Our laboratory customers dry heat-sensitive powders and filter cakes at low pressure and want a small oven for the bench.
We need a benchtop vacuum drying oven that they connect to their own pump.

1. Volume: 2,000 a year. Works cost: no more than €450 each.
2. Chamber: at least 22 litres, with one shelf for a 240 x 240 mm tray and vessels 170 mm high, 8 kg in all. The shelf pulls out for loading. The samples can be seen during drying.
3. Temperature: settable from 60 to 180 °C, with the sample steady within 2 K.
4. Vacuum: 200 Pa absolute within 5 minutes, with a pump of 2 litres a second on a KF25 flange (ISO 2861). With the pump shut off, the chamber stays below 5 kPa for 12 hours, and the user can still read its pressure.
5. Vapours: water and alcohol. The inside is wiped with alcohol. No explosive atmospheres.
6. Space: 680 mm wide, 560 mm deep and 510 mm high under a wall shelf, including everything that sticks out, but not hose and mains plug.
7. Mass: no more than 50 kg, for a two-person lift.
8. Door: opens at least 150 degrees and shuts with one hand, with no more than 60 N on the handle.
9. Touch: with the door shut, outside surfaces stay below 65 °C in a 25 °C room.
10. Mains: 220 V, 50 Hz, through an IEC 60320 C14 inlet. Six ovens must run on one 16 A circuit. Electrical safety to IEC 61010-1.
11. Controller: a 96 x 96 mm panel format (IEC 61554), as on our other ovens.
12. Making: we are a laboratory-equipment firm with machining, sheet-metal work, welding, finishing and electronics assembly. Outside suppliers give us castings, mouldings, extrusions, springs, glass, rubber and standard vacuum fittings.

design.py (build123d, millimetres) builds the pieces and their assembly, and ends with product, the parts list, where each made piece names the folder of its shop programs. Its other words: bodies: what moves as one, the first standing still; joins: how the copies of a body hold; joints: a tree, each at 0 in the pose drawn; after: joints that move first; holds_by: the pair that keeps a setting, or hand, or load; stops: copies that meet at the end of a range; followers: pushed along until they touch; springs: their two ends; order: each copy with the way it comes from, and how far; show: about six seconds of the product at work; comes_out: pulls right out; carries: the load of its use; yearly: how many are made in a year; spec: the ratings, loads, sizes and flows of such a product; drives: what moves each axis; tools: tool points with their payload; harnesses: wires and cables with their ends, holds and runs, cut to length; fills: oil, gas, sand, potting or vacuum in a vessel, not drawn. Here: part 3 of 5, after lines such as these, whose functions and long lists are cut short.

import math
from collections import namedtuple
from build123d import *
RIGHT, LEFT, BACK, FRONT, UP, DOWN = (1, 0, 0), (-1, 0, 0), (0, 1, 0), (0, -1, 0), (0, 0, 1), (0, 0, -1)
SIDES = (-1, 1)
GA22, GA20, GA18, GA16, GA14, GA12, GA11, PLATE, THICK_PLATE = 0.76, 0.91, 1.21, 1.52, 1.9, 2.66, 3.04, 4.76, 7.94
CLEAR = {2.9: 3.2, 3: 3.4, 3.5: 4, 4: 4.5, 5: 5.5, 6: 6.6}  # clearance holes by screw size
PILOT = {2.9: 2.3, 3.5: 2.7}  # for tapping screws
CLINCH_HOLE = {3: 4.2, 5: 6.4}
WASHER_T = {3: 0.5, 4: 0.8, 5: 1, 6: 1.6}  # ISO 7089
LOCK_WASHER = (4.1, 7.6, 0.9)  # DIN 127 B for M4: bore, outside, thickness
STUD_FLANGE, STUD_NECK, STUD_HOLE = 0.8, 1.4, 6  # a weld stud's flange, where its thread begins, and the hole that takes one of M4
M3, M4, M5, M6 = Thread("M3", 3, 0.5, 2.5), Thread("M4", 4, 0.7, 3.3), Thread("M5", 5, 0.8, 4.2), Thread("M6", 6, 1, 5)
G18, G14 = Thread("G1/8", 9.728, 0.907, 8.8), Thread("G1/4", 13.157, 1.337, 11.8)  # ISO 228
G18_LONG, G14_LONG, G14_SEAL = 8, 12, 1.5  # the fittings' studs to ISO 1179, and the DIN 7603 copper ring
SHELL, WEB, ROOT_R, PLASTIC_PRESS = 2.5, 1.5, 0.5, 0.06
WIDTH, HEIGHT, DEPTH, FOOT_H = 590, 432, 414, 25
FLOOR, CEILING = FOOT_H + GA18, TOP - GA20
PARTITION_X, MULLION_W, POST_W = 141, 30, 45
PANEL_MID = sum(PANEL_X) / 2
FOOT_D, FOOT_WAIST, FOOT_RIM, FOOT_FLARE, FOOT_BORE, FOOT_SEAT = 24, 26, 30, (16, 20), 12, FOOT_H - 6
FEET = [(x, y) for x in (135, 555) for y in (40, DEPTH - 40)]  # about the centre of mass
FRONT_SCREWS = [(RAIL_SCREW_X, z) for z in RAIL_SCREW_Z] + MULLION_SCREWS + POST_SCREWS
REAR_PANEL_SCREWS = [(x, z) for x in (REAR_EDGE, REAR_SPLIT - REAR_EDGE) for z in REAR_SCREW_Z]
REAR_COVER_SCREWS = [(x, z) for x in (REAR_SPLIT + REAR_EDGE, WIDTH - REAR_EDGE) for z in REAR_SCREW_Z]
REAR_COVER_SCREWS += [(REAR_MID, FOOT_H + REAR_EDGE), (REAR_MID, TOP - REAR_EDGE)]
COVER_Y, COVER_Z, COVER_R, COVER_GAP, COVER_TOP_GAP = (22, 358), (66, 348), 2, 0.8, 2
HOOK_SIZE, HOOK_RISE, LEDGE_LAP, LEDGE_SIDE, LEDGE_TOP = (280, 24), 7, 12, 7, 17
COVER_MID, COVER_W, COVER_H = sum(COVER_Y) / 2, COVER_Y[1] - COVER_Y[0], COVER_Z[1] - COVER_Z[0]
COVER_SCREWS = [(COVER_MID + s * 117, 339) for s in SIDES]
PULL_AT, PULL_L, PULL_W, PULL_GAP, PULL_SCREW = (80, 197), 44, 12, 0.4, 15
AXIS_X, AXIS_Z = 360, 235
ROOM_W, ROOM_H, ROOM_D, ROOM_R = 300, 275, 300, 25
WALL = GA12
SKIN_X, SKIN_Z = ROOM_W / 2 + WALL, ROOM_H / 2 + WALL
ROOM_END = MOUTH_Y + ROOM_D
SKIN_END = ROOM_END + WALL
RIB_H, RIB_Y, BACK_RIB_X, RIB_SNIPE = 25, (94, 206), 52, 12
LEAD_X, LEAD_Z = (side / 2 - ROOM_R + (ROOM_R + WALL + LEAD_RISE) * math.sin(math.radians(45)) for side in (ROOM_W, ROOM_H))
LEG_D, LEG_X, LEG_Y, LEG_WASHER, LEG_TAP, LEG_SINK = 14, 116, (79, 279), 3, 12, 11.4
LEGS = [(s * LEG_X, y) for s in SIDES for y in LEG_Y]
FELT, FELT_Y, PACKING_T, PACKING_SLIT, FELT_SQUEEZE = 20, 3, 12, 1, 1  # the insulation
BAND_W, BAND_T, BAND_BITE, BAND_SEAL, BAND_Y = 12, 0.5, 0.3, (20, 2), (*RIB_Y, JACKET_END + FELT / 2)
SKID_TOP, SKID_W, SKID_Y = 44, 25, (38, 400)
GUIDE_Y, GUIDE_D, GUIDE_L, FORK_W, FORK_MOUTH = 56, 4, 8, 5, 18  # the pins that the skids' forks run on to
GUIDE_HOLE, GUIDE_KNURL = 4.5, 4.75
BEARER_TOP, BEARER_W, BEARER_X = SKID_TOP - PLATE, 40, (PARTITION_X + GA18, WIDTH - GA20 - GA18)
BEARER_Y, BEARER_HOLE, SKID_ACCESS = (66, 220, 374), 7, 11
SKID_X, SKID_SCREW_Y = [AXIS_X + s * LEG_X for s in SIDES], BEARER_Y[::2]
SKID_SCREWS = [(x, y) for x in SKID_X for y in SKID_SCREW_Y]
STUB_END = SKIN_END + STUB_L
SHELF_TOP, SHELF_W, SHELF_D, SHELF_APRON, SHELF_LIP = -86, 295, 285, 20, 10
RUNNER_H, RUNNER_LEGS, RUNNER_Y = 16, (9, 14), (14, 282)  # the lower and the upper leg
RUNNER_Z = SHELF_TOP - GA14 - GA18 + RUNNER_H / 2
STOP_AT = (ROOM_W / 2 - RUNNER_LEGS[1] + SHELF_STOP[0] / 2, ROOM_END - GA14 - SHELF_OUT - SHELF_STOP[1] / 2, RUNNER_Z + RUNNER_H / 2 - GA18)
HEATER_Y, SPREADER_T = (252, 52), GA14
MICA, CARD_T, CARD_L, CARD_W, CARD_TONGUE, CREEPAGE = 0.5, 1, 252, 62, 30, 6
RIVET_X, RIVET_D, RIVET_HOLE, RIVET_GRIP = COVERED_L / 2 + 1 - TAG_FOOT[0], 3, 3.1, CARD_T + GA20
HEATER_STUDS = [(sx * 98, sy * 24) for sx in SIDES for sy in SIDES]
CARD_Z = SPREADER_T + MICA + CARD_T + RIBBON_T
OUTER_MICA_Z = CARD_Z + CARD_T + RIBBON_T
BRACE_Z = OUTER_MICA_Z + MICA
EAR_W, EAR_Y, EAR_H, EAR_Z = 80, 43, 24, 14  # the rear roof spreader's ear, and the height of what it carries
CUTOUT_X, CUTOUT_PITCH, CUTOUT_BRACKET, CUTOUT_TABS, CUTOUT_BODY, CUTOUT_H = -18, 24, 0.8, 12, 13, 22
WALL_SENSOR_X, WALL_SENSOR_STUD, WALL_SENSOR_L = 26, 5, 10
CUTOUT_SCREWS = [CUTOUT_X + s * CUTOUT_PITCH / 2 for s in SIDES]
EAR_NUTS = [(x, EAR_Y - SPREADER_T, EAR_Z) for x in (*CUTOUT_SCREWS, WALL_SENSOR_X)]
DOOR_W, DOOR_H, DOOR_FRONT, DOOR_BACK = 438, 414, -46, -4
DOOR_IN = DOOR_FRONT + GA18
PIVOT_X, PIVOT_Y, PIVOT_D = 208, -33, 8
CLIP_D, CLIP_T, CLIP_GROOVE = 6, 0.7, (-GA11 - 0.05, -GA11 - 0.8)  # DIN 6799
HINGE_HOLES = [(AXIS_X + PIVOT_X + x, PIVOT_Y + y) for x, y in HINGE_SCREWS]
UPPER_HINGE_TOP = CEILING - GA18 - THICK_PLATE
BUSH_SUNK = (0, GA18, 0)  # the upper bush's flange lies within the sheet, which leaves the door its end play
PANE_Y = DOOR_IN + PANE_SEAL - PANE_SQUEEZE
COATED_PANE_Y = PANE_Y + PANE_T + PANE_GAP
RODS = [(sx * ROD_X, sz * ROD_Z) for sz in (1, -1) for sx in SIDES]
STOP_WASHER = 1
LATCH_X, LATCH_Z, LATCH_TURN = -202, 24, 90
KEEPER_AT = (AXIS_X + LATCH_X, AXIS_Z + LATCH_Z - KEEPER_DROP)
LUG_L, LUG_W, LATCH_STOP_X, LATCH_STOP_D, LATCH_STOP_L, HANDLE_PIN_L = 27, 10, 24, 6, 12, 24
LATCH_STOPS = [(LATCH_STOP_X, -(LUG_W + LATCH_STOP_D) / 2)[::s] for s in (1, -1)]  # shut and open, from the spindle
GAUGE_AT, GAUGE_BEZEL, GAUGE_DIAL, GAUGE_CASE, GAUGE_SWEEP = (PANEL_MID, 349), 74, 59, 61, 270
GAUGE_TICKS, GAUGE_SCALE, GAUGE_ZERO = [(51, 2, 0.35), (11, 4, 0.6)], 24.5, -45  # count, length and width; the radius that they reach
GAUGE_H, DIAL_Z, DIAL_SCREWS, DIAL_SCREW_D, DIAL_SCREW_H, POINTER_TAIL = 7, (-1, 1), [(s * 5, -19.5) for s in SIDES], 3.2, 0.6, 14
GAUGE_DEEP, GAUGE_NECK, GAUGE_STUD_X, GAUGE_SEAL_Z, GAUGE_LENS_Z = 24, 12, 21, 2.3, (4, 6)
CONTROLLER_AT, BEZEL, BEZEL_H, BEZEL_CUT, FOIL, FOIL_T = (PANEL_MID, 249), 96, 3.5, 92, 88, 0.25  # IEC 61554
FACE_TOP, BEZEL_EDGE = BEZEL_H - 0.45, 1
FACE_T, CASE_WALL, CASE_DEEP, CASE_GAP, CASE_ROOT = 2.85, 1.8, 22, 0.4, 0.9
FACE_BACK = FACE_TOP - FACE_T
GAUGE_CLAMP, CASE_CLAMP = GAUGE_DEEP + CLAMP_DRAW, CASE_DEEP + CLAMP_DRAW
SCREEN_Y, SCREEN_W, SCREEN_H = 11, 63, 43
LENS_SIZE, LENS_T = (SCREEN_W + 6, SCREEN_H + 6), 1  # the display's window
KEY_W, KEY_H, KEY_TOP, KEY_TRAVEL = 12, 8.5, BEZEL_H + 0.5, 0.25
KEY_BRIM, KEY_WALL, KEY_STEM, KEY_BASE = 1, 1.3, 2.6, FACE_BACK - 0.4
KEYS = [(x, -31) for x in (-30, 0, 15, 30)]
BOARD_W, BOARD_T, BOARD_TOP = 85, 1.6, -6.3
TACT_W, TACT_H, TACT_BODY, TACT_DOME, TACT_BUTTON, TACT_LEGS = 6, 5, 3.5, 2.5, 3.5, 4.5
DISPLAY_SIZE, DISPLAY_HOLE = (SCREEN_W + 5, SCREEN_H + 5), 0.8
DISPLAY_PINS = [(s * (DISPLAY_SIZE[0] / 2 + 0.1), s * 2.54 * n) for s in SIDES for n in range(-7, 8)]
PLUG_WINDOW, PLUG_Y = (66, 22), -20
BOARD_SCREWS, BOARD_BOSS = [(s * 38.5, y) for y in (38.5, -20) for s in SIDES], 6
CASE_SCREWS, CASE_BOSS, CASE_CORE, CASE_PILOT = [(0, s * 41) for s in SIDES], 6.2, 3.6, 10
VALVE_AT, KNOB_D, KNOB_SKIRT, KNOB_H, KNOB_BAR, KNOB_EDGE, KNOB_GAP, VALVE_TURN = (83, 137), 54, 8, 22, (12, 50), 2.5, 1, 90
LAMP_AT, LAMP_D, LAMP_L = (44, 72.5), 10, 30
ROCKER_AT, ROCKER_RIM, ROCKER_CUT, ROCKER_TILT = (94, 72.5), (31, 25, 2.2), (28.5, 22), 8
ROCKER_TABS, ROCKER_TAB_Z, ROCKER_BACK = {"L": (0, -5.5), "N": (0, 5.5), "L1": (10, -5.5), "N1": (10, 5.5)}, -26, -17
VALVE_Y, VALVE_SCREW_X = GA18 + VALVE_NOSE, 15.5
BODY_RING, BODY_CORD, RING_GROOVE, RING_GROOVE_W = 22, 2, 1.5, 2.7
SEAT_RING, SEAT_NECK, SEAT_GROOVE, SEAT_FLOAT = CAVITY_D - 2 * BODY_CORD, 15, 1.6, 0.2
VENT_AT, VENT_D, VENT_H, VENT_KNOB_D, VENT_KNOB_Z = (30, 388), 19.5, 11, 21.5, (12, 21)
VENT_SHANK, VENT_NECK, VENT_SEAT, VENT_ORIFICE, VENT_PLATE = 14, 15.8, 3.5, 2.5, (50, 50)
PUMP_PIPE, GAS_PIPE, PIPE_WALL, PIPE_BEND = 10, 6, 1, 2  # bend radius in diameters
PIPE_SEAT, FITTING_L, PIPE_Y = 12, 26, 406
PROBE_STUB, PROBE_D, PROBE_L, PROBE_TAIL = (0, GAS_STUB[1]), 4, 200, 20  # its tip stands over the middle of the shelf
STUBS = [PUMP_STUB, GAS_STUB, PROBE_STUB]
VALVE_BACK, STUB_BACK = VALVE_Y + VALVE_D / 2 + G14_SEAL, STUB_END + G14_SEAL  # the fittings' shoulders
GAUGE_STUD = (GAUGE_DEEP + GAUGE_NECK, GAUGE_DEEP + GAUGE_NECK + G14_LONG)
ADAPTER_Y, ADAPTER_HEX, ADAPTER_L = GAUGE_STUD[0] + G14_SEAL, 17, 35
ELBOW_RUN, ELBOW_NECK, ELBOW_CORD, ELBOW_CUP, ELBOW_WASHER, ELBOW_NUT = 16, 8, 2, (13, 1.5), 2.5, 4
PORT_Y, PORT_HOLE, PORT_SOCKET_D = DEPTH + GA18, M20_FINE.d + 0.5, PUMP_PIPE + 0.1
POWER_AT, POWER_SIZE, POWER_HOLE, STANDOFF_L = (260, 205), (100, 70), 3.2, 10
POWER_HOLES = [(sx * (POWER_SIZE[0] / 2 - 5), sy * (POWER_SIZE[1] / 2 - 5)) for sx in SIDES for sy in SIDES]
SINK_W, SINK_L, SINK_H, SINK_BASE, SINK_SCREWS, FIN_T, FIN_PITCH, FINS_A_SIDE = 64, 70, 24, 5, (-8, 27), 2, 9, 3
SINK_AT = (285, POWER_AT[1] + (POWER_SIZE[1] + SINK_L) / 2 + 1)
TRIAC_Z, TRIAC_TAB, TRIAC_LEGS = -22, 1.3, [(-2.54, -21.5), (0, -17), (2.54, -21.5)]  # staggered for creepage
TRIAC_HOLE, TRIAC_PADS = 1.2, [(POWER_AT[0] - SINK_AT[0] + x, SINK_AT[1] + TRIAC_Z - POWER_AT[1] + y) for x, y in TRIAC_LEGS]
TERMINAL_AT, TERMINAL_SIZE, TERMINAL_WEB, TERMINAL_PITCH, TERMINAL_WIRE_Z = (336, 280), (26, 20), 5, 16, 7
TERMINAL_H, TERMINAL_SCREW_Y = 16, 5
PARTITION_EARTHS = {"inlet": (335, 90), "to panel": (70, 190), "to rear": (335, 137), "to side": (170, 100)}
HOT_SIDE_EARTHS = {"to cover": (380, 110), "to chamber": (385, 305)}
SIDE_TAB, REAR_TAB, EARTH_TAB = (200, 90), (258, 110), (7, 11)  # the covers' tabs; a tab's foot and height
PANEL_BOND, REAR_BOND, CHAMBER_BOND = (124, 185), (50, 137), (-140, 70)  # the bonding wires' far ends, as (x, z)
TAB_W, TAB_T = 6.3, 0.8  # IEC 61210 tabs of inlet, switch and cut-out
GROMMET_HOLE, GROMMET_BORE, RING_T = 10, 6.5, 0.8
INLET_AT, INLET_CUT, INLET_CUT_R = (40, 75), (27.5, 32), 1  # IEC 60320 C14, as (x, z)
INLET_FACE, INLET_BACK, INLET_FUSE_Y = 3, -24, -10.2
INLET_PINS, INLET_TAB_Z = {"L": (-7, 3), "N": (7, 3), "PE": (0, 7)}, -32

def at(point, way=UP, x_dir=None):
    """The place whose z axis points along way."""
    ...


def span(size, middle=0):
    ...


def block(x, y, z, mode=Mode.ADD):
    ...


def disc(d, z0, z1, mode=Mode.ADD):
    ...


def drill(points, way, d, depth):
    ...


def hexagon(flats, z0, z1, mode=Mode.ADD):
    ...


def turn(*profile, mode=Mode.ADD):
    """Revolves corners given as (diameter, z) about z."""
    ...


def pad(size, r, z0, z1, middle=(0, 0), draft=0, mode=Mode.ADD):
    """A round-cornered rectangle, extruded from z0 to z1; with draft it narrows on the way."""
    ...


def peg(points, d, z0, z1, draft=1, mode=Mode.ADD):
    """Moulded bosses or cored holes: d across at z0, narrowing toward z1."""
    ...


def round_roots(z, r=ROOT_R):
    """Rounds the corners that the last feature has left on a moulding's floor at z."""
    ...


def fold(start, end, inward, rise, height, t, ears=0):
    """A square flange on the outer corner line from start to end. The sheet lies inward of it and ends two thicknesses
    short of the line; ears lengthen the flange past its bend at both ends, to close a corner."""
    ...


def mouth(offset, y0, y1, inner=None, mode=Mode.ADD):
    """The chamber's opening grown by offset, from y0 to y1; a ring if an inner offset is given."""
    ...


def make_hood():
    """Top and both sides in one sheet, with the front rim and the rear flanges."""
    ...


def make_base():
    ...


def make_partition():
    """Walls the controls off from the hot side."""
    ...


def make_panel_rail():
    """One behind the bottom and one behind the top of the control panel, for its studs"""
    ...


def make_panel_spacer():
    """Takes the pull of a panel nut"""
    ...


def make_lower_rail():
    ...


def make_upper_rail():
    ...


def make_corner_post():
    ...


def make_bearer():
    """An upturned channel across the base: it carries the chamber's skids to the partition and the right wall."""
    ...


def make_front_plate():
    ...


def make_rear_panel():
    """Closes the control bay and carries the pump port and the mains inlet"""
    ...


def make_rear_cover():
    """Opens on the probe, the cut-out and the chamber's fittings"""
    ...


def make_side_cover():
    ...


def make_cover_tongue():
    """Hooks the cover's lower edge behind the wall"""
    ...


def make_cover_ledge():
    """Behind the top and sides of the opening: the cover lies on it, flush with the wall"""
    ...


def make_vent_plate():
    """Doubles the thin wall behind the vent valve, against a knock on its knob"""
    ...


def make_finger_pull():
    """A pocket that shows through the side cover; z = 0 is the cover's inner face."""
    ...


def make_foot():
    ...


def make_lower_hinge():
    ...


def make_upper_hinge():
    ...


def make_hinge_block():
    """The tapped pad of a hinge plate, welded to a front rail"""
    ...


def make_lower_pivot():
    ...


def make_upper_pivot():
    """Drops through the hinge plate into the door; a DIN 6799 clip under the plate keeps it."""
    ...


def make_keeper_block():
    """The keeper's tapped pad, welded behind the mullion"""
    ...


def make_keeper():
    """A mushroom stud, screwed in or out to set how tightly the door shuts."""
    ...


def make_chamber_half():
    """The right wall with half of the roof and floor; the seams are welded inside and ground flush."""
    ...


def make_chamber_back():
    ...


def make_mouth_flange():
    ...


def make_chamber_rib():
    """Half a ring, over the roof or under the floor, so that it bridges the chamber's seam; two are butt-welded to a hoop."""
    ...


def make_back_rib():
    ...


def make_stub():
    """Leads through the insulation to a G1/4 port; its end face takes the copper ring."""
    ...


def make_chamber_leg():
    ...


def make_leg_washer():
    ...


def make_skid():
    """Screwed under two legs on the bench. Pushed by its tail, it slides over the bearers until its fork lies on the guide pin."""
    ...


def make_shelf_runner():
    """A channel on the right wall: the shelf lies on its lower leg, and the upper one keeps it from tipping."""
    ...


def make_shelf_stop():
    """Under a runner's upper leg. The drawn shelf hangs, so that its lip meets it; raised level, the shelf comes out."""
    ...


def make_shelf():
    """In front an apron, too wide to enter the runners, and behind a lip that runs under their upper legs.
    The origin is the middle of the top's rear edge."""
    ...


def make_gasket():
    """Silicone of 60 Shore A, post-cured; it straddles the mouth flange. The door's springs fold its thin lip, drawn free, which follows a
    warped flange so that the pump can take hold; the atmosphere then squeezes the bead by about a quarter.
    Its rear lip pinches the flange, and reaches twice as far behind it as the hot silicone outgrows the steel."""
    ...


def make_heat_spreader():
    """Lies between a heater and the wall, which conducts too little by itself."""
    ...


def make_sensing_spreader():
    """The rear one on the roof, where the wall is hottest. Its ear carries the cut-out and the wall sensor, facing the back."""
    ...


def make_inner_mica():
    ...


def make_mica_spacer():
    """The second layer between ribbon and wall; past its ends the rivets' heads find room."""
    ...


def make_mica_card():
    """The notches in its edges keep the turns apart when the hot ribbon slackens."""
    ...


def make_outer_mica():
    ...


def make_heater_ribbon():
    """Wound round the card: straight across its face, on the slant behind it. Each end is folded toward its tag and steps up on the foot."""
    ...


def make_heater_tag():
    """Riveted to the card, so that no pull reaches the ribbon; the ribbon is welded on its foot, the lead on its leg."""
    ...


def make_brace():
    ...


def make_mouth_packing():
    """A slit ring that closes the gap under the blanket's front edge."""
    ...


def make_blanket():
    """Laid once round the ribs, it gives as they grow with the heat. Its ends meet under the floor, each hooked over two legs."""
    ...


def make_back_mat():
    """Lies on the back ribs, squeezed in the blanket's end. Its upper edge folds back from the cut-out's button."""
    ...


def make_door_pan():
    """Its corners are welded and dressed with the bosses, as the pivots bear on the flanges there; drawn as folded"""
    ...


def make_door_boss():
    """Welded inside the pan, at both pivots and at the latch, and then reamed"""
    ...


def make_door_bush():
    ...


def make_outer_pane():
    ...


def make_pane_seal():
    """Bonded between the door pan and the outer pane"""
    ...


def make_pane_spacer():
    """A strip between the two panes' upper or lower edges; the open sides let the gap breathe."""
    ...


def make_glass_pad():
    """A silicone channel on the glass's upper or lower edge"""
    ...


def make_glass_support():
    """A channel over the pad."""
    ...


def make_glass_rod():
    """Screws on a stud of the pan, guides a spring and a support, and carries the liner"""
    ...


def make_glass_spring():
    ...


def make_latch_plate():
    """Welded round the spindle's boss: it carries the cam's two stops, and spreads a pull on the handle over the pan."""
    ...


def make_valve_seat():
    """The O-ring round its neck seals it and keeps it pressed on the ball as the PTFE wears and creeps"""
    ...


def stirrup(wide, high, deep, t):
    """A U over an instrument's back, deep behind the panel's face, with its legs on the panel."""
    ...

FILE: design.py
# Controller and power stage: z runs out of the panel, y upward

def make_controller_case():
    body = BEZEL_CUT - 2 * CASE_GAP
    with BuildPart() as case:
        pad((BEZEL, BEZEL), 1.5, 0, BEZEL_H, draft=3)
        fillet(case.edges().group_by(Axis.Z)[-1], BEZEL_EDGE)
        pad((body, body), 3, 0, -CASE_DEEP, draft=0.5)
        round_roots(0, CASE_GAP)
        with BuildSketch(Plane.XY.offset(-CASE_DEEP)) as room:
            Rectangle(body - 2 * CASE_WALL, body - 2 * CASE_WALL)
            with Locations(*[(x, y + math.copysign(CASE_BOSS / 2, y)) for x, y in CASE_SCREWS]):
                SlotCenterToCenter(CASE_BOSS, CASE_BOSS, rotation=90, mode=Mode.SUBTRACT)
            fillet(room.vertices().group_by(Axis.Y)[0] + room.vertices().group_by(Axis.Y)[-1], 1.2)
        extrude(amount=CASE_DEEP + FACE_BACK, taper=0.5, mode=Mode.SUBTRACT)
        round_roots(FACE_BACK, CASE_ROOT)
        pad((FOIL + 1, FOIL + 1), 1.5, BEZEL_H, FACE_TOP, draft=2, mode=Mode.SUBTRACT)
        round_roots(FACE_TOP, 0.4)
        pad([side + 1.2 for side in LENS_SIZE], 2, FACE_TOP, FACE_TOP - LENS_T, (0, SCREEN_Y), 3, Mode.SUBTRACT)
        round_roots(FACE_TOP - LENS_T)
        pad((SCREEN_W + 1, SCREEN_H + 1), 1, FACE_TOP, FACE_BACK, (0, SCREEN_Y), 3, Mode.SUBTRACT)
        for key in KEYS:
            pad((KEY_W + 0.5, KEY_H + 0.5), 1.4, FACE_TOP, FACE_BACK, key, 1, Mode.SUBTRACT)
        peg(BOARD_SCREWS, BOARD_BOSS, FACE_BACK, BOARD_TOP, 0.5)
        round_roots(FACE_BACK)
        peg(BOARD_SCREWS, PILOT[2.9], BOARD_TOP, FACE_TOP, 0.5, Mode.SUBTRACT)  # the foil covers these
        peg(CASE_SCREWS, PILOT[2.9], -CASE_DEEP, CASE_PILOT - CASE_DEEP, 0.75, Mode.SUBTRACT)
        round_roots(CASE_PILOT - CASE_DEEP)
        peg(CASE_SCREWS, CASE_CORE, FACE_TOP, CASE_PILOT + CASE_WALL - CASE_DEEP, mode=Mode.SUBTRACT)  # cored under the foil
        round_roots(CASE_PILOT + CASE_WALL - CASE_DEEP, CASE_ROOT)
    return case.part


def make_display_window():
    """Lies in a rebate of the case; the foil's adhesive laps it all round and closes the front."""
    with BuildPart() as window:
        pad(LENS_SIZE, 1.5, -LENS_T, 0)
    return window.part


def make_controller_foil():
    with BuildPart() as foil:
        with BuildSketch():
            RectangleRounded(FOIL, FOIL, 1)
            with Locations((0, SCREEN_Y)):
                RectangleRounded(SCREEN_W, SCREEN_H, 0.5, mode=Mode.SUBTRACT)
            with Locations(*KEYS):
                RectangleRounded(KEY_W + 0.6, KEY_H + 0.6, 1.5, mode=Mode.SUBTRACT)
        extrude(amount=FOIL_T)
    return foil.part


def make_key():
    """Its stem lies on the tactile switch; its brim has play under the case's face, so that no tolerance holds it pressed."""
    under = KEY_TOP - WEB
    with BuildPart() as key:
        pad((KEY_W + 2 * KEY_BRIM, KEY_H + 2 * KEY_BRIM), 1.5, KEY_BASE, KEY_BASE - KEY_BRIM)
        pad((KEY_W, KEY_H), 1.2, KEY_BASE, KEY_TOP, draft=1)
        pad((KEY_W - 2 * KEY_WALL, KEY_H - 2 * KEY_WALL), 0.6, KEY_BASE - KEY_BRIM, under, draft=1, mode=Mode.SUBTRACT)
        round_roots(under, 0.4)
        peg([(0, 0)], KEY_STEM, under, BOARD_TOP + TACT_H)
        round_roots(under, 0.4)
    return key.part


def make_controller_board():
    """Processor, Pt100 input, buzzer and sockets on top."""
    with BuildPart() as board:
        with BuildSketch():
            RectangleRounded(BOARD_W, BOARD_W, 1.5)
            with Locations(*BOARD_SCREWS):
                Circle(CLEAR[2.9] / 2, mode=Mode.SUBTRACT)
            with Locations(*CASE_SCREWS):
                RectangleRounded(8, 8, 2, mode=Mode.SUBTRACT)
        extrude(amount=BOARD_T)
        drill([(x, SCREEN_Y + y, 0) for x, y in DISPLAY_PINS], UP, DISPLAY_HOLE, BOARD_T)
    return board.part


def make_controller_clamp():
    """Closes the case and draws its bezel against the panel"""
    with BuildPart() as clamp:
        stirrup(BEZEL + 4, BEZEL_CUT, CASE_CLAMP, GA20)
        drill([(x, y, -CASE_CLAMP) for x, y in CASE_SCREWS], DOWN, CLEAR[2.9], GA20)
        pad(PLUG_WINDOW, 4, -CASE_CLAMP, -CASE_CLAMP - GA20, (0, PLUG_Y), mode=Mode.SUBTRACT)
    return clamp.part


def make_power_board():
    """Terminals, fuse, 5 V supply, and the triac's optocoupler and snubber"""
    with BuildPart() as board:
        pad(POWER_SIZE, 2, 0, BOARD_T)
        drill([(x, y, 0) for x, y in POWER_HOLES], UP, POWER_HOLE, BOARD_T)
        drill([(x, y, 0) for x, y in TRIAC_PADS], UP, TRIAC_HOLE, BOARD_T)
    return board.part


def make_heat_sink():
    """An extrusion with upright fins on both sides of the triac"""
    with BuildPart() as sink:
        with BuildSketch(Plane.XZ) as section:
            Rectangle(SINK_W, SINK_BASE, align=(Align.CENTER, Align.MIN))
            with Locations(*[(s * ((SINK_W - FIN_T) / 2 - FIN_PITCH * k), 0) for s in SIDES for k in range(FINS_A_SIDE)]):
                Rectangle(FIN_T, SINK_H, align=(Align.CENTER, Align.MIN))
            fillet(section.vertices(), 0.8)
        extrude(amount=SINK_L / 2, both=True)
        drill([(0, y, 0) for y in SINK_SCREWS], UP, CLEAR[2.9], SINK_BASE)
        drill([(0, TRIAC_Z, 0)], UP, M3.d, SINK_BASE)
    return sink.part


# Bought units

def make_gauge_case():
    with BuildPart() as case:
        turn((0, -GAUGE_DEEP), (GAUGE_CASE, -GAUGE_DEEP), (GAUGE_CASE, 0), (GAUGE_BEZEL, 0), (GAUGE_BEZEL, GAUGE_H), (GAUGE_DIAL, GAUGE_H),
             (GAUGE_DIAL, DIAL_Z[0]), (0, DIAL_Z[0]))
        disc(GAUGE_CASE, GAUGE_SEAL_Z, GAUGE_LENS_Z[1], Mode.SUBTRACT)
        fillet(case.edges().group_by(Axis.Z)[-1].filter_by(GeomType.CIRCLE).sort_by(SortBy.RADIUS)[-1], 5.5)
        disc(1.5, -1, 3)  # the pointer's arbor
        block(span(14), span(14), (-GAUGE_STUD[0], -GAUGE_DEEP))
        disc(G14.d, -GAUGE_STUD[1], -GAUGE_STUD[0])
        disc(3, -GAUGE_STUD[1], -GAUGE_DEEP, Mode.SUBTRACT)
        with GridLocations(2 * GAUGE_STUD_X, 0, 2, 1):
            disc(4, -GAUGE_DEEP - 8, -GAUGE_DEEP)
    return case.part


def make_gauge_dial():
    """Fifty steps from 0 to -0.1 MPa, every fifth tick longer."""
    face = DIAL_Z[1]
    with BuildPart() as dial:
        disc(GAUGE_DIAL, *DIAL_Z)
        disc(3, *DIAL_Z, Mode.SUBTRACT)
        with BuildSketch(Plane.XY.offset(face)):
            for count, long, wide in GAUGE_TICKS:
                with PolarLocations(GAUGE_SCALE - long / 2, count, GAUGE_ZERO, GAUGE_SWEEP, endpoint=True):
                    Rectangle(long, wide)
        extrude(amount=-0.3, mode=Mode.SUBTRACT)
        with Locations(*[(x, y, face) for x, y in DIAL_SCREWS]):  # the heads of its two screws
            disc(DIAL_SCREW_D, 0, DIAL_SCREW_H)
            block(span(DIAL_SCREW_D), span(0.5), (DIAL_SCREW_H / 3, DIAL_SCREW_H), Mode.SUBTRACT)
    return dial.part


def make_gauge_pointer():
    with BuildPart() as pointer:
        with BuildSketch(Plane.XY.offset(2).rotated((0, 0, GAUGE_ZERO))):
            Polygon((-POINTER_TAIL, -1.8), (GAUGE_SCALE, -0.4), (GAUGE_SCALE, 0.4), (-POINTER_TAIL, 1.8), align=None)
            Circle(3)
            Circle(0.78, mode=Mode.SUBTRACT)
        extrude(amount=0.8)
    return pointer.part


def make_gauge_lens():
    with BuildPart() as lens:
        disc(GAUGE_CASE - 0.4, *GAUGE_LENS_Z)
    return lens.part


def make_gauge_seal():
    """Presses the lens against the bezel."""
    with BuildPart() as seal:
        disc(GAUGE_CASE, GAUGE_SEAL_Z, GAUGE_LENS_Z[0] + 0.3)
        disc(GAUGE_DIAL, 0, GAUGE_LENS_Z[1], Mode.SUBTRACT)
    return seal.part


def ferrule_end(d):
    """The nut and ferrule of a compression fitting, and the neck under them, along z."""
    with BuildPart() as end:
        disc(d + 4, 0, PIPE_SEAT)
        hexagon(d + 8 if d == GAS_PIPE else d + 9, PIPE_SEAT, FITTING_L)
        disc(d, PIPE_SEAT, FITTING_L, Mode.SUBTRACT)
    return end.part


def connector(d):
    with BuildPart() as fitting:
        add(ferrule_end(d))
        hexagon(19, 0, 7)
        disc(G14.d, -G14_LONG, 0)
        disc(d - 2 * PIPE_WALL, -G14_LONG, PIPE_SEAT, Mode.SUBTRACT)
    return fitting.part


def make_pump_connector():
    return connector(PUMP_PIPE)


def make_gas_connector():
    return connector(GAS_PIPE)


def make_gauge_adapter():
    """Tightened on the gauge's seal, wherever that stops it; the tee is then turned on its plain tube end. z = 0 is its mouth."""
    with BuildPart() as adapter:
        hexagon(19, 0, ADAPTER_HEX)
        disc(GAS_PIPE, 0, ADAPTER_L)
        disc(G14.d, 0, G14_LONG, Mode.SUBTRACT)
        disc(GAS_PIPE - 2 * PIPE_WALL, 0, ADAPTER_L, Mode.SUBTRACT)
    return adapter.part


def make_gauge_tee():
    """Its run lies along z; the branch points along x."""
    end, ways = ferrule_end(GAS_PIPE), (UP, DOWN, RIGHT)
    with BuildPart() as tee:
        Box(13, 13, 13)
        with Locations(*[at((0, 0, 0), way) for way in ways]):
            add(end)
        for way in ways:
            drill([(0, 0, 0)], way, GAS_PIPE - 2 * PIPE_WALL, PIPE_SEAT)
    return tee.part


def make_vent_elbow():
    """An adjustable stud to ISO 1179-3: the O-ring on its plain neck seals at any angle. z = 0 is the port's face."""
    centre, bore = (0, 0, ELBOW_RUN), GAS_PIPE - 2 * PIPE_WALL
    end = ferrule_end(GAS_PIPE)
    with BuildPart() as elbow:
        disc(G18.d, -G18_LONG, -0.5)
        disc(ELBOW_NECK, -G18_LONG, ELBOW_RUN)
        disc(G18.d, ELBOW_WASHER, ELBOW_RUN)
        block(span(12), span(12), span(12, ELBOW_RUN))
        with Locations(at(centre, RIGHT)):
            add(end)
        disc(bore + 0.5, -G18_LONG, ELBOW_RUN + 3, Mode.SUBTRACT)
        drill([centre], RIGHT, bore, PIPE_SEAT)
    return elbow.part


def make_elbow_washer():
    """Back-up washer and retaining ring: the lock nut presses it on the port's face, round the O-ring."""
    with BuildPart() as ring:
        disc(15, 0, ELBOW_WASHER)
        disc(ELBOW_NECK + 0.1, 0, ELBOW_WASHER, Mode.SUBTRACT)
        drill([(0, 0, 0)], UP, *ELBOW_CUP)
    return ring.part


def make_display():
    """Glass and backlight, with a row of clip pins on each side."""
    high = FACE_BACK - BOARD_TOP - 0.5
    with BuildPart() as display:
        block(span(DISPLAY_SIZE[0]), span(DISPLAY_SIZE[1]), (0, high))
        with Locations(*DISPLAY_PINS):
            block(span(0.3), span(0.5), (-BOARD_T - 1.2, high - 1))
    return display.part


def make_tact_body():
    with BuildPart() as body:
        block(span(TACT_W), span(TACT_W), (0, TACT_BODY))
        with GridLocations(0, TACT_LEGS, 1, 2):
            block(span(9), span(0.7), (0, 0.3))
        disc(TACT_BUTTON + 0.1, TACT_DOME - KEY_TRAVEL, TACT_BODY, Mode.SUBTRACT)
    return body.part


def make_tact_button():
    with BuildPart() as button:
        disc(TACT_BUTTON, TACT_DOME, TACT_H)
    return button.part


def make_rocker_housing():
    (long, wide, rim), (cut_l, cut_w) = ROCKER_RIM, ROCKER_CUT
    with BuildPart() as housing:
        pad((long, wide), 1, 0, rim)
        chamfer(housing.edges().group_by(Axis.Z)[-1], 0.5)
        block(span(cut_l - 0.3), span(cut_w - 0.3), (ROCKER_BACK, 0))
        with BuildSketch(Plane.XZ):  # snap wedges
            end = cut_l / 2 - 0.2
            Polygon((end, -0.8), (end, -11), (end + 0.75, -3.4), align=None)
            mirror(about=Plane.YZ)
        extrude(amount=4.8, both=True)
        block(span(cut_l - 2.3), span(cut_w - 1.7), (-5.6, rim), Mode.SUBTRACT)
        drill([(0, 0.4 - cut_w / 2, rim / 2)], BACK, 1.3, cut_w - 0.8)
        with Locations(*ROCKER_TABS.values()):
            block(span(TAB_T), span(TAB_W), (ROCKER_TAB_Z, ROCKER_BACK))
    return housing.part


def make_rocker():
    r, pivot = ROCKER_CUT[0] / 2 - 1.3, ROCKER_RIM[2] / 2
    low = pivot + 0.3
    high = low + r * math.tan(math.radians(ROCKER_TILT))
    with BuildPart() as rocker:
        with BuildSketch(Plane.XZ):
            with Locations(Location((0, pivot), ROCKER_TILT)):
                Circle(r)
                Polygon((0, low), (-r, high), (-r, -2), (r, -2), (r, high), align=None, mode=Mode.INTERSECT)
        extrude(amount=ROCKER_CUT[1] / 2 - 1, both=True)
        with Locations(at((0, 0, pivot), BACK)):
            Cylinder(0.6, ROCKER_CUT[1] - 0.9)
    return rocker.part


def make_lamp_bezel():
    with BuildPart() as bezel:
        turn((0, -LAMP_L), (LAMP_D, -LAMP_L), (LAMP_D, 0), (12, 0), (12, 1.2), (10.8, 1.8), (8, 1.8), (8, -2), (0, -2))
    return bezel.part


def make_lamp_lens():
    with BuildPart() as lens:
        disc(7.94, -2, 4)
        fillet(lens.edges().group_by(Axis.Z)[-1], 2.2)
    return lens.part


def make_mains_inlet():
    with BuildPart() as inlet:
        pad((31, 36), 2, 0, INLET_FACE)
        pad((INLET_CUT[0] - 0.4, INLET_CUT[1] - 0.4), 2.3, 0, INLET_BACK)
        with BuildSketch(Plane.XY.offset(INLET_FACE)):
            Polygon((-12.3, -3.3), (12.3, -3.3), (12.3, 8.3), (7.3, 13.3), (-7.3, 13.3), (-12.3, 8.3), align=None)
        extrude(amount=-16.5, mode=Mode.SUBTRACT)
        with Locations(*INLET_PINS.values()):
            block(span(2), span(4), (-14, 1.5))
            block(span(TAB_T), span(TAB_W), (INLET_TAB_Z, INLET_BACK))
        with BuildSketch(Plane.XZ):  # snaps
            edge = INLET_CUT[0] / 2
            Polygon((edge - 0.5, -GA18 - 0.1), (edge - 0.5, -GA18 - 7), (edge + 0.7, -GA18 - 0.1), align=None)
            mirror(about=Plane.YZ)
        extrude(amount=4, both=True)
        with BuildSketch(Plane.XY.offset(INLET_FACE)):  # fuse drawer
            with Locations((0, INLET_FUSE_Y)):
                Rectangle(24, 8)
                Rectangle(23, 7, mode=Mode.SUBTRACT)
        extrude(amount=-1.5, mode=Mode.SUBTRACT)
    return inlet.part


def make_probe():
    with BuildPart() as probe:
        turn((0, -PROBE_L), (PROBE_D, -PROBE_L), (PROBE_D, -G14_LONG), (G14.d, -G14_LONG), (G14.d, 0), (7.5, 0), (7.5, PROBE_TAIL), (0, PROBE_TAIL))
        hexagon(19, 0, 7)
    return probe.part


def make_wall_sensor():
    with BuildPart() as sensor:
        hexagon(6, 0, WALL_SENSOR_L)
        disc(M3.d, -WALL_SENSOR_STUD, 0)
    return sensor.part


def make_cutout():
    """It stays open until the button between its tabs is pressed."""
    with BuildPart() as cutout:
        turn((0, 0), (16.2, 0), (16.2, 1.5), (15, 1.5), (15, CUTOUT_BODY), (0, CUTOUT_BODY))
        disc(3, CUTOUT_BODY, CUTOUT_BODY + 5)
        with BuildSketch():
            Circle(9.7)
            SlotOverall(CUTOUT_PITCH + 8, 8)
            with GridLocations(CUTOUT_PITCH, 0, 2, 1):
                Circle(CLEAR[3] / 2, mode=Mode.SUBTRACT)
        extrude(amount=CUTOUT_BRACKET)
        with GridLocations(0, CUTOUT_TABS, 1, 2):
            block(span(TAB_W), span(TAB_T), (CUTOUT_BODY, CUTOUT_H))
    return cutout.part


def make_triac():
    """TO-220 with an insulated tab; the origin is the tab's hole. Its legs are bent up through the power board."""
    with BuildPart() as triac:
        block(span(10.2), (-12.8, 2.8), (0, TRIAC_TAB))
        block(span(10.2), (-12.8, -3.6), (0, 4.5))
        disc(3.7, 0, TRIAC_TAB, Mode.SUBTRACT)
        for x, y in TRIAC_LEGS:
            block(span(0.8, x), (y, -12.8), (2.4, 2.9))
            block(span(0.8, x), span(0.5, y), (2.4, 6.5))
    return triac.part


def make_heater_terminal():
    with BuildPart() as terminal:
        pad(TERMINAL_SIZE, 2, 0, TERMINAL_H)
        disc(CLEAR[3], 0, TERMINAL_H, Mode.SUBTRACT)
        disc(7, TERMINAL_WEB, TERMINAL_H, Mode.SUBTRACT)
        drill([(s * TERMINAL_PITCH / 2, -TERMINAL_SIZE[1] / 2, TERMINAL_WIRE_Z) for s in SIDES], BACK, 3.5, TERMINAL_SIZE[1])
        drill([(sx * TERMINAL_PITCH / 2, sy * TERMINAL_SCREW_Y, TERMINAL_H) for sx in SIDES for sy in SIDES], DOWN, 5, 4)
    return terminal.part


def make_grommet(sheet, catch):
    rim, barb = GROMMET_HOLE + 4, GROMMET_HOLE + 2 * catch
    with BuildPart() as grommet:
        turn((GROMMET_BORE, 2), (rim, 2), (rim, 0), (GROMMET_HOLE, 0), (GROMMET_HOLE, -sheet), (barb, -sheet),
             (GROMMET_HOLE - 0.5, -sheet - 3), (GROMMET_BORE, -sheet - 3))
    return grommet.part


# Standard parts

def washer(bore, d, t):
    with BuildPart() as ring:
        disc(d, 0, t)
        disc(bore, 0, t, Mode.SUBTRACT)
    return ring.part


def nut(d, flats, high, collar=0):
    with BuildPart() as hex_nut:
        hexagon(flats, 0, high)
        edge = 0.06 * flats
        turn((d, 0), (flats - 0.1, 0), (1.2 * flats, edge), (1.2 * flats, high - edge), (flats - 0.1, high), (d, high), mode=Mode.INTERSECT)
        if collar:
            turn((d, high), (flats - 0.6, high), (flats - 2, high + collar), (d, high + collar))
    return hex_nut.part


def pan_screw(d, long, head, high, pointed=False):
    tip, taper = (0.2 * d, 0.8 * d) if pointed else (0.76 * d, 0.12 * d)
    with BuildPart() as screw:
        turn((0, -long), (tip, -long), (d, taper - long), (d, 0), (head, 0), (head, high), (0, high))
        fillet(screw.edges().filter_by(GeomType.CIRCLE).group_by(Axis.Z)[-1], 0.5 * high)
        with PolarLocations(0, 2, angular_range=180):  # cross recess
            block(span(0.5 * head), span(0.2 * d), (0.4 * high, high), Mode.SUBTRACT)
    return screw.part


def socket_screw(d, long, head, high, key, button=False):
    with BuildPart() as screw:
        turn((0, -long), (0.76 * d, -long), (d, 0.12 * d - long), (d, 0), (head, 0), (head, high), (0, high))
        fillet(screw.edges().filter_by(GeomType.CIRCLE).group_by(Axis.Z)[-1], (0.85 if button else 0.1) * high)
        hexagon(key, 0.4 * high, high, Mode.SUBTRACT)
    return screw.part


def countersunk_screw(d, long, head, key):
    with BuildPart() as screw:
        turn((0, -long), (0.8 * d, -long), (d, 0.1 * d - long), (d, (d - head) / 2), (head, 0), (0, 0))
        hexagon(key, -0.4 * d, 0, Mode.SUBTRACT)
    return screw.part

def make_guide_pin():
    """Self-clinching: its knurled head bites into the sheet, and lies flush in it."""
    with BuildPart() as pin:
        disc(GUIDE_KNURL, 0, GA16)
        disc(GUIDE_D, 0, GUIDE_L)
        chamfer(pin.edges().group_by(Axis.Z)[-1], 0.6)
    return pin.part


def make_band():
    """Drawn into the blanket that it presses, with its wing seal on top."""
    inner, (long, high) = WALL + RIB_H + FELT - BAND_BITE, BAND_SEAL
    with BuildPart() as band:
        mouth(inner + BAND_T, *span(BAND_W), inner=inner)
        block(span(long), span(BAND_W + 2 * BAND_T), (ROOM_H / 2 + inner, ROOM_H / 2 + inner + high))
    return band.part


def weld_stud(d, long):
    with BuildPart() as stud:
        disc(d + 1.5, 0, STUD_FLANGE)
        chamfer(stud.edges().group_by(Axis.Z)[-1], 0.2)
        disc(0.88 * d, 0, STUD_NECK)
        disc(d, STUD_NECK, long)
        chamfer(stud.edges().group_by(Axis.Z)[-1], 0.4)
    return stud.part


def clinch_nut(d, body, high):
    with BuildPart() as clinch:
        turn((d, -0.9), (CLINCH_HOLE[d], -0.9), (CLINCH_HOLE[d], 0), (body, 0), (body, high), (d, high))
    return clinch.part


def o_ring(bore, cord):
    with BuildPart() as ring:
        Torus((bore + cord) / 2, cord / 2)
    return ring.part


def spring_pin(long):
    with BuildPart() as pin:
        turn((1.8, 0), (2.6, 0), (3, 0.5), (3, long - 0.5), (2.6, long), (1.8, long))
        block((0, 1.5), span(0.3), (0, long), Mode.SUBTRACT)
    return pin.part


def make_tag_rivet():
    """Semi-tubular, as set: its oval head lies under the card, its rolled end on the tag."""
    with BuildPart() as rivet:
        turn((0, -0.9), (2.5, -0.9), (5.5, -0.25), (5.5, 0), (RIVET_D, 0), (RIVET_D, RIVET_GRIP), (4.5, RIVET_GRIP), (4.5, RIVET_GRIP + 0.5),
             (2.1, RIVET_GRIP + 0.5), (2.1, 1.6), (0, 1.6))
        fillet(rivet.edges().filter_by(GeomType.CIRCLE).group_by(Axis.Z)[-1], 0.4)
    return rivet.part


def make_lock_washer():
    """As its nut has pressed it flat."""
    bore, d, t = LOCK_WASHER
    with BuildPart() as ring:
        disc(d, 0, t)
        disc(bore, 0, t, Mode.SUBTRACT)
        with Locations(Pos(d / 2, 0, t / 2) * Rot(20, 0, 0)):
            Box(d, 0.4, 2 * t, mode=Mode.SUBTRACT)
    return ring.part


def make_earth_tab():
    foot, high = EARTH_TAB
    with BuildPart() as tab:
        block((TAB_T / 2 - foot, -1.5 * TAB_T), span(TAB_W), (0, TAB_T))
        fold((TAB_T / 2, -TAB_W / 2, 0), (TAB_T / 2, TAB_W / 2, 0), LEFT, UP, high, TAB_T)
    return tab.part


def make_pivot_clip():
    with BuildPart() as clip:
        disc(2 * CLIP_D, 0, CLIP_T)
        disc(CLIP_D, 0, CLIP_T, Mode.SUBTRACT)
        block((0, CLIP_D), span(5.2), (0, CLIP_T), Mode.SUBTRACT)
    return clip.part


# Places of the modules

def on_front(spot, y=0):
    return at((spot[0], y, spot[1]), FRONT)


def on_back(spot, y):
    return at((spot[0], y, spot[1]), BACK, LEFT)


def on_left(spot, x=0):
    return at((x, *spot), LEFT, FRONT)


CABINET = Location()
AXIS = Pos(AXIS_X, 0, AXIS_Z)
HALVES = [AXIS, AXIS * Rot(0, 180, 0)]
HINGE = Pos(AXIS_X + PIVOT_X, PIVOT_Y, 0)
WALLS = [at((0, 0, SKIN_Z)), at((SKIN_X, 0, 0), RIGHT, DOWN), at((0, 0, -SKIN_Z), DOWN, LEFT), at((-SKIN_X, 0, 0), LEFT, UP)]
HEATERS = [AXIS * Pos(0, y, 0) * wall for y in HEATER_Y for wall in WALLS]
HEATER_WAYS = [UP, RIGHT, DOWN, LEFT] * len(HEATER_Y)
BRACE_STUDS = [place * Pos(x, y, 0) for place in HEATERS for x, y in HEATER_STUDS]
TAGS = [place * Rot(0, 0, turned) * Pos(RIVET_X, 0, CARD_Z + CARD_T) for place in HEATERS for turned in (180, 0)]  # in turn round each belt
CUTOUT, WALL_SENSOR = (HEATERS[0] * on_back((x, EAR_Z), EAR_Y) for x in (CUTOUT_X, WALL_SENSOR_X))
LATCH = (AXIS_X + LATCH_X, AXIS_Z + LATCH_Z)
BUSHES = [HINGE * at((0, 0, AXIS_Z - DOOR_H / 2)), HINGE * at((0, 0, AXIS_Z + DOOR_H / 2), DOWN), on_back(LATCH, DOOR_FRONT)]
VALVE = Pos(VALVE_AT[0], VALVE_Y, VALVE_AT[1])
VALVE_ENDS = [VALVE, VALVE * Rot(0, 180, 0)]
STEM = on_front(VALVE_AT, VALVE_Y)
VENT, ELBOW = at((0, *VENT_AT), LEFT), at((VENT_SHANK, *VENT_AT), RIGHT, UP)
GAUGE, CONTROLLER, LAMP = on_front(GAUGE_AT), on_front(CONTROLLER_AT), on_front(LAMP_AT)
ROCKER = on_front(ROCKER_AT) * Rot(0, 0, 180)
SINK, TERMINAL = on_left(SINK_AT, PARTITION_X), on_left(TERMINAL_AT, PARTITION_X)
INLET, PROBE = on_back(INLET_AT, PORT_Y), AXIS * on_back(PROBE_STUB, STUB_BACK)
EARTHS = {**{name: on_left(p, PARTITION_X) for name, p in PARTITION_EARTHS.items()},
          "panel": on_back(PANEL_BOND, GA18), "rear": on_front(REAR_BOND, DEPTH),
          **{name: at((PARTITION_X + GA18, *p), RIGHT) for name, p in HOT_SIDE_EARTHS.items()}, "chamber": AXIS * on_back(CHAMBER_BOND, SKIN_END)}
EARTH_TABS = [at((GA20, *SIDE_TAB), RIGHT), on_front(REAR_TAB, DEPTH)]

if __name__ == "__main__":
    panel_rail, panel_spacer = make_panel_rail(), make_panel_spacer()
    bearer, hinge_block, foot = make_bearer(), make_hinge_block(), make_foot()
    chamber_half, chamber_rib, back_rib, stub = make_chamber_half(), make_chamber_rib(), make_back_rib(), make_stub()
    chamber_leg, leg_washer, shelf_runner = make_chamber_leg(), make_leg_washer(), make_shelf_runner()
    inner_mica, mica_spacer, mica_card, outer_mica = make_inner_mica(), make_mica_spacer(), make_mica_card(), make_outer_mica()
    heater_ribbon, heater_tag, tag_rivet, brace = make_heater_ribbon(), make_heater_tag(), make_tag_rivet(), make_brace()
    heat_spreader, band = make_heat_spreader(), make_band()
    skid, guide_pin, shelf_stop = make_skid(), make_guide_pin(), make_shelf_stop()
    door_boss, door_bush, pane_spacer = make_door_boss(), make_door_bush(), make_pane_spacer()
    glass_pad, glass_support, glass_rod, glass_spring = make_glass_pad(), make_glass_support(), make_glass_rod(), make_glass_spring()
    valve_seat, pump_connector, body_ring = make_valve_seat(), make_pump_connector(), o_ring(BODY_RING, BODY_CORD)
    seat_ring, copper_ring = o_ring(SEAT_RING, BODY_CORD), washer(14.2, 18, G14_SEAL)
    key, tact_body, tact_button = make_key(), make_tact_body(), make_tact_button()
    grommet, rib_bush = make_grommet(GA18, 1), make_grommet(PLATE, 0.25)
    sheet_screw, small_screw = pan_screw(3.5, 9.5, 6.6, 2.9, True), pan_screw(2.9, 9.5, 5.5, 2.4, True)
    screw_m3, screw_m4 = pan_screw(3, 6, 5.6, 2.4), socket_screw(4, 8, 7.6, 2.2, 2.5, True)
    screw_m5x10, screw_m5x12 = socket_screw(5, 10, 9.5, 2.75, 3, True), socket_screw(5, 12, 9.5, 2.75, 3, True)
    leg_screw, skid_screw, tie_screw = countersunk_screw(5, 16, 11.2, 3), socket_screw(5, 6, 9.5, 2.75, 3, True), socket_screw(4, 55, 7, 4, 3)
    brace_stud, ear_nut = weld_stud(4, 12), clinch_nut(3, 6.3, 1.5)
    stud_m4, nut_m4 = weld_stud(4, 10), nut(4, 7, 3.2)
    washer_m4, washer_m5 = washer(4.3, 9, WASHER_T[4]), washer(5.3, 10, WASHER_T[5])
    latch_stop, earth_tab = weld_stud(LATCH_STOP_D, LATCH_STOP_L), make_earth_tab()
    stop_washer, lock_washer = washer(4.3, 12, STOP_WASHER), make_lock_washer()
    panel_stud, foot_nut, standoff = weld_stud(4, 16), clinch_nut(5, 8.7, 2), washer(3, CLINCH_HOLE[3], STANDOFF_L)

    assembly = Compound(children=[
        CABINET * make_base(),  # Base-1
        CABINET * make_hood(),  # Hood-1
        CABINET * make_partition(),  # Partition-1
        CABINET * make_lower_rail(),  # Lower rail-1
        CABINET * make_upper_rail(),  # Upper rail-1
        *[place * panel_rail for place in (Pos(PANEL_MID, 0, FLOOR), Pos(PANEL_MID, 0, CEILING) * Rot(0, 180, 0))],  # Panel rail
        CABINET * make_corner_post(),  # Corner post-1
        *[Pos(0, y, BEARER_TOP) * bearer for y in BEARER_Y],  # Bearer
        *[Pos(x, GUIDE_Y, BEARER_TOP - GA16) * guide_pin for x in SKID_X],  # Guide pin
        *[HINGE * Pos(0, 0, z) * hinge_block for z in (FLOOR + GA18, UPPER_HINGE_TOP)],  # Hinge block
        Pos(GA20, 0, 0) * make_cover_ledge(),  # Cover ledge-1
        at((GA20, *VENT_AT), RIGHT) * make_vent_plate(),  # Vent plate-1
        *[Pos(x, y, FLOOR) * foot_nut for x, y in FEET],  # Foot nut
        *[Pos(x, y, 0) * foot for x, y in FEET],  # Foot
        *[at((x, y, FOOT_SEAT), DOWN) * washer_m5 for x, y in FEET],  # Foot washer
        *[at((x, y, FOOT_SEAT - WASHER_T[5]), DOWN) * screw_m5x12 for x, y in FEET],  # Foot screw
        AXIS * make_front_plate(),  # Front plate-1
        *[on_front(p) * sheet_screw for p in FRONT_SCREWS],  # Front screw
        Pos(0, DEPTH, 0) * make_rear_panel(),  # Rear panel-1
        Pos(0, DEPTH, 0) * make_rear_cover(),  # Rear cover-1
        *[on_back(p, PORT_Y) * sheet_screw for p in REAR_PANEL_SCREWS],  # Rear screw
        *[on_back(p, DEPTH + GA22) * sheet_screw for p in REAR_COVER_SCREWS],  # Rear screw
        CABINET * make_side_cover(),  # Side cover-1
        Pos(GA20, COVER_MID, COVER_Z[0] + HOOK_RISE) * make_cover_tongue(),  # Cover tongue-1
        on_left(PULL_AT, GA20) * make_finger_pull(),  # Finger pull-1
        *[on_left(p) * sheet_screw for p in (*COVER_SCREWS, (PULL_AT[0], PULL_AT[1] - PULL_SCREW))],  # Cover screw
        HINGE * Pos(0, 0, FOOT_H) * make_lower_hinge(),  # Lower hinge-1
        HINGE * Pos(0, 0, UPPER_HINGE_TOP) * make_upper_hinge(),  # Upper hinge-1
        *[at((x, y, FOOT_H - GA11), DOWN) * screw_m5x12 for x, y in HINGE_HOLES],  # Lower hinge screw
        *[at((x, y, UPPER_HINGE_TOP - GA11), DOWN) * screw_m5x10 for x, y in HINGE_HOLES],  # Upper hinge screw
        HINGE * Pos(0, 0, FOOT_H) * make_lower_pivot(),  # Lower pivot-1
        HINGE * at((0, 0, FOOT_H - GA11), DOWN) * screw_m5x10,  # Pivot screw-1
        HINGE * Pos(0, 0, UPPER_HINGE_TOP) * make_upper_pivot(),  # Upper pivot-1
        HINGE * at((0, 0, UPPER_HINGE_TOP + (sum(CLIP_GROOVE) - CLIP_T) / 2), UP, BACK) * make_pivot_clip(),  # Pivot clip-1
        on_back(KEEPER_AT, 2 * GA18) * make_keeper_block(),  # Keeper block-1
        on_front(KEEPER_AT) * make_keeper(),  # Keeper-1
        on_front(KEEPER_AT) * nut(6, 10, 3),  # Keeper locknut-1

        *[place * chamber_half for place in HALVES],  # Chamber half
        AXIS * make_chamber_back(),  # Chamber back-1
        AXIS * make_mouth_flange(),  # Mouth flange-1
        *[Pos(0, y, 0) * place * chamber_rib for y in RIB_Y for place in HALVES],  # Chamber rib
        *[AXIS * at((-LEAD_X, y + PLATE / 2, LEAD_Z), BACK) * rib_bush for y in RIB_Y],  # Rib bush
        *[AXIS * Pos(s * BACK_RIB_X, SKIN_END, 0) * back_rib for s in SIDES],  # Back rib
        *[AXIS * on_back(p, SKIN_END) * stub for p in STUBS],  # Stub
        *[Pos(AXIS_X + x, y, SKID_TOP + LEG_WASHER) * chamber_leg for x, y in LEGS],  # Chamber leg
        *[Pos(AXIS_X + x, y, SKID_TOP) * leg_washer for x, y in LEGS],  # Leg washer
        *[Pos(x, 0, BEARER_TOP) * skid for x in SKID_X],  # Skid
        *[at((AXIS_X + x, y, BEARER_TOP + 0.1), DOWN) * leg_screw for x, y in LEGS],  # Leg screw
        *[at((x, y, BEARER_TOP - GA16), DOWN) * skid_screw for x, y in SKID_SCREWS],  # Skid screw
        *[AXIS * Pos(0, y, RUNNER_Z) * Rot(0, 0, a) * Pos(ROOM_W / 2, 0, 0) * shelf_runner for y, a in ((0, 0), (sum(RUNNER_Y), 180))],  # Shelf runner
        *[AXIS * Pos(s * STOP_AT[0], *STOP_AT[1:]) * shelf_stop for s in (1, -1)],  # Shelf stop
        AXIS * Pos(0, ROOM_END, SHELF_TOP) * make_shelf(),  # Shelf-1
        AXIS * make_gasket(),  # Gasket-1
        *[place * brace_stud for place in BRACE_STUDS],  # Brace stud
        HEATERS[0] * make_sensing_spreader(),  # Sensing spreader-1
        *[place * heat_spreader for place in HEATERS[1:]],  # Heat spreader
        *[place * Pos(0, 0, SPREADER_T) * inner_mica for place in HEATERS],  # Inner mica
        *[place * Pos(0, 0, SPREADER_T + MICA) * mica_spacer for place in HEATERS],  # Mica spacer
        *[place * Pos(0, 0, CARD_Z) * mica_card for place in HEATERS],  # Mica card
        *[place * heater_tag for place in TAGS],  # Heater tag
        *[place * Pos(0, 0, -CARD_T) * tag_rivet for place in TAGS],  # Tag rivet
        *[place * Pos(0, 0, CARD_Z) * heater_ribbon for place in HEATERS],  # Heater ribbon
        *[place * Pos(0, 0, OUTER_MICA_Z) * outer_mica for place in HEATERS],  # Outer mica
        *[place * Pos(0, 0, BRACE_Z) * brace for place in HEATERS],  # Brace
        *[place * Pos(0, 0, BRACE_Z + GA20) * nut_m4 for place in BRACE_STUDS],  # Brace nut
        *[HEATERS[0] * at(p, FRONT) * ear_nut for p in EAR_NUTS],  # Ear nut
        CUTOUT * make_cutout(),  # Thermal cut-out-1
        *[HEATERS[0] * on_back((x, EAR_Z), EAR_Y + CUTOUT_BRACKET) * screw_m3 for x in CUTOUT_SCREWS],  # Cut-out screw
        WALL_SENSOR * make_wall_sensor(),  # Wall sensor-1
        *[AXIS * on_back(p, STUB_END) * copper_ring for p in STUBS],  # Stub seal
        PROBE * make_probe(),  # Probe-1
        AXIS * make_mouth_packing(),  # Mouth packing-1
        AXIS * make_back_mat(),  # Back mat-1
        AXIS * make_blanket(),  # Blanket-1
        *[AXIS * Pos(0, y, 0) * band for y in BAND_Y],  # Band

        AXIS * make_door_pan(),  # Door pan-1
        *[place * Pos(0, 0, GA18) * door_boss for place in BUSHES],  # Door boss
        *[place * Pos(0, 0, sunk) * door_bush for place, sunk in zip(BUSHES, BUSH_SUNK)],  # Door bush
        *[AXIS * on_back(p, DOOR_IN) * stud_m4 for p in RODS],  # Rod stud
        on_front(LATCH, DOOR_IN) * make_latch_plate(),  # Latch plate-1
        *[Pos(x, 0, z) * on_back(LATCH, DOOR_IN + PLATE) * latch_stop for x, z in LATCH_STOPS],  # Latch stop
        AXIS * Pos(0, DOOR_IN, 0) * make_pane_seal(),  # Pane seal-1
        AXIS * Pos(0, PANE_Y, 0) * make_outer_pane(),  # Outer pane-1
        *[place * pane_spacer for place in HALVES],  # Pane spacer
        AXIS * Pos(0, COATED_PANE_Y, 0) * make_outer_pane(),  # Coated pane-1
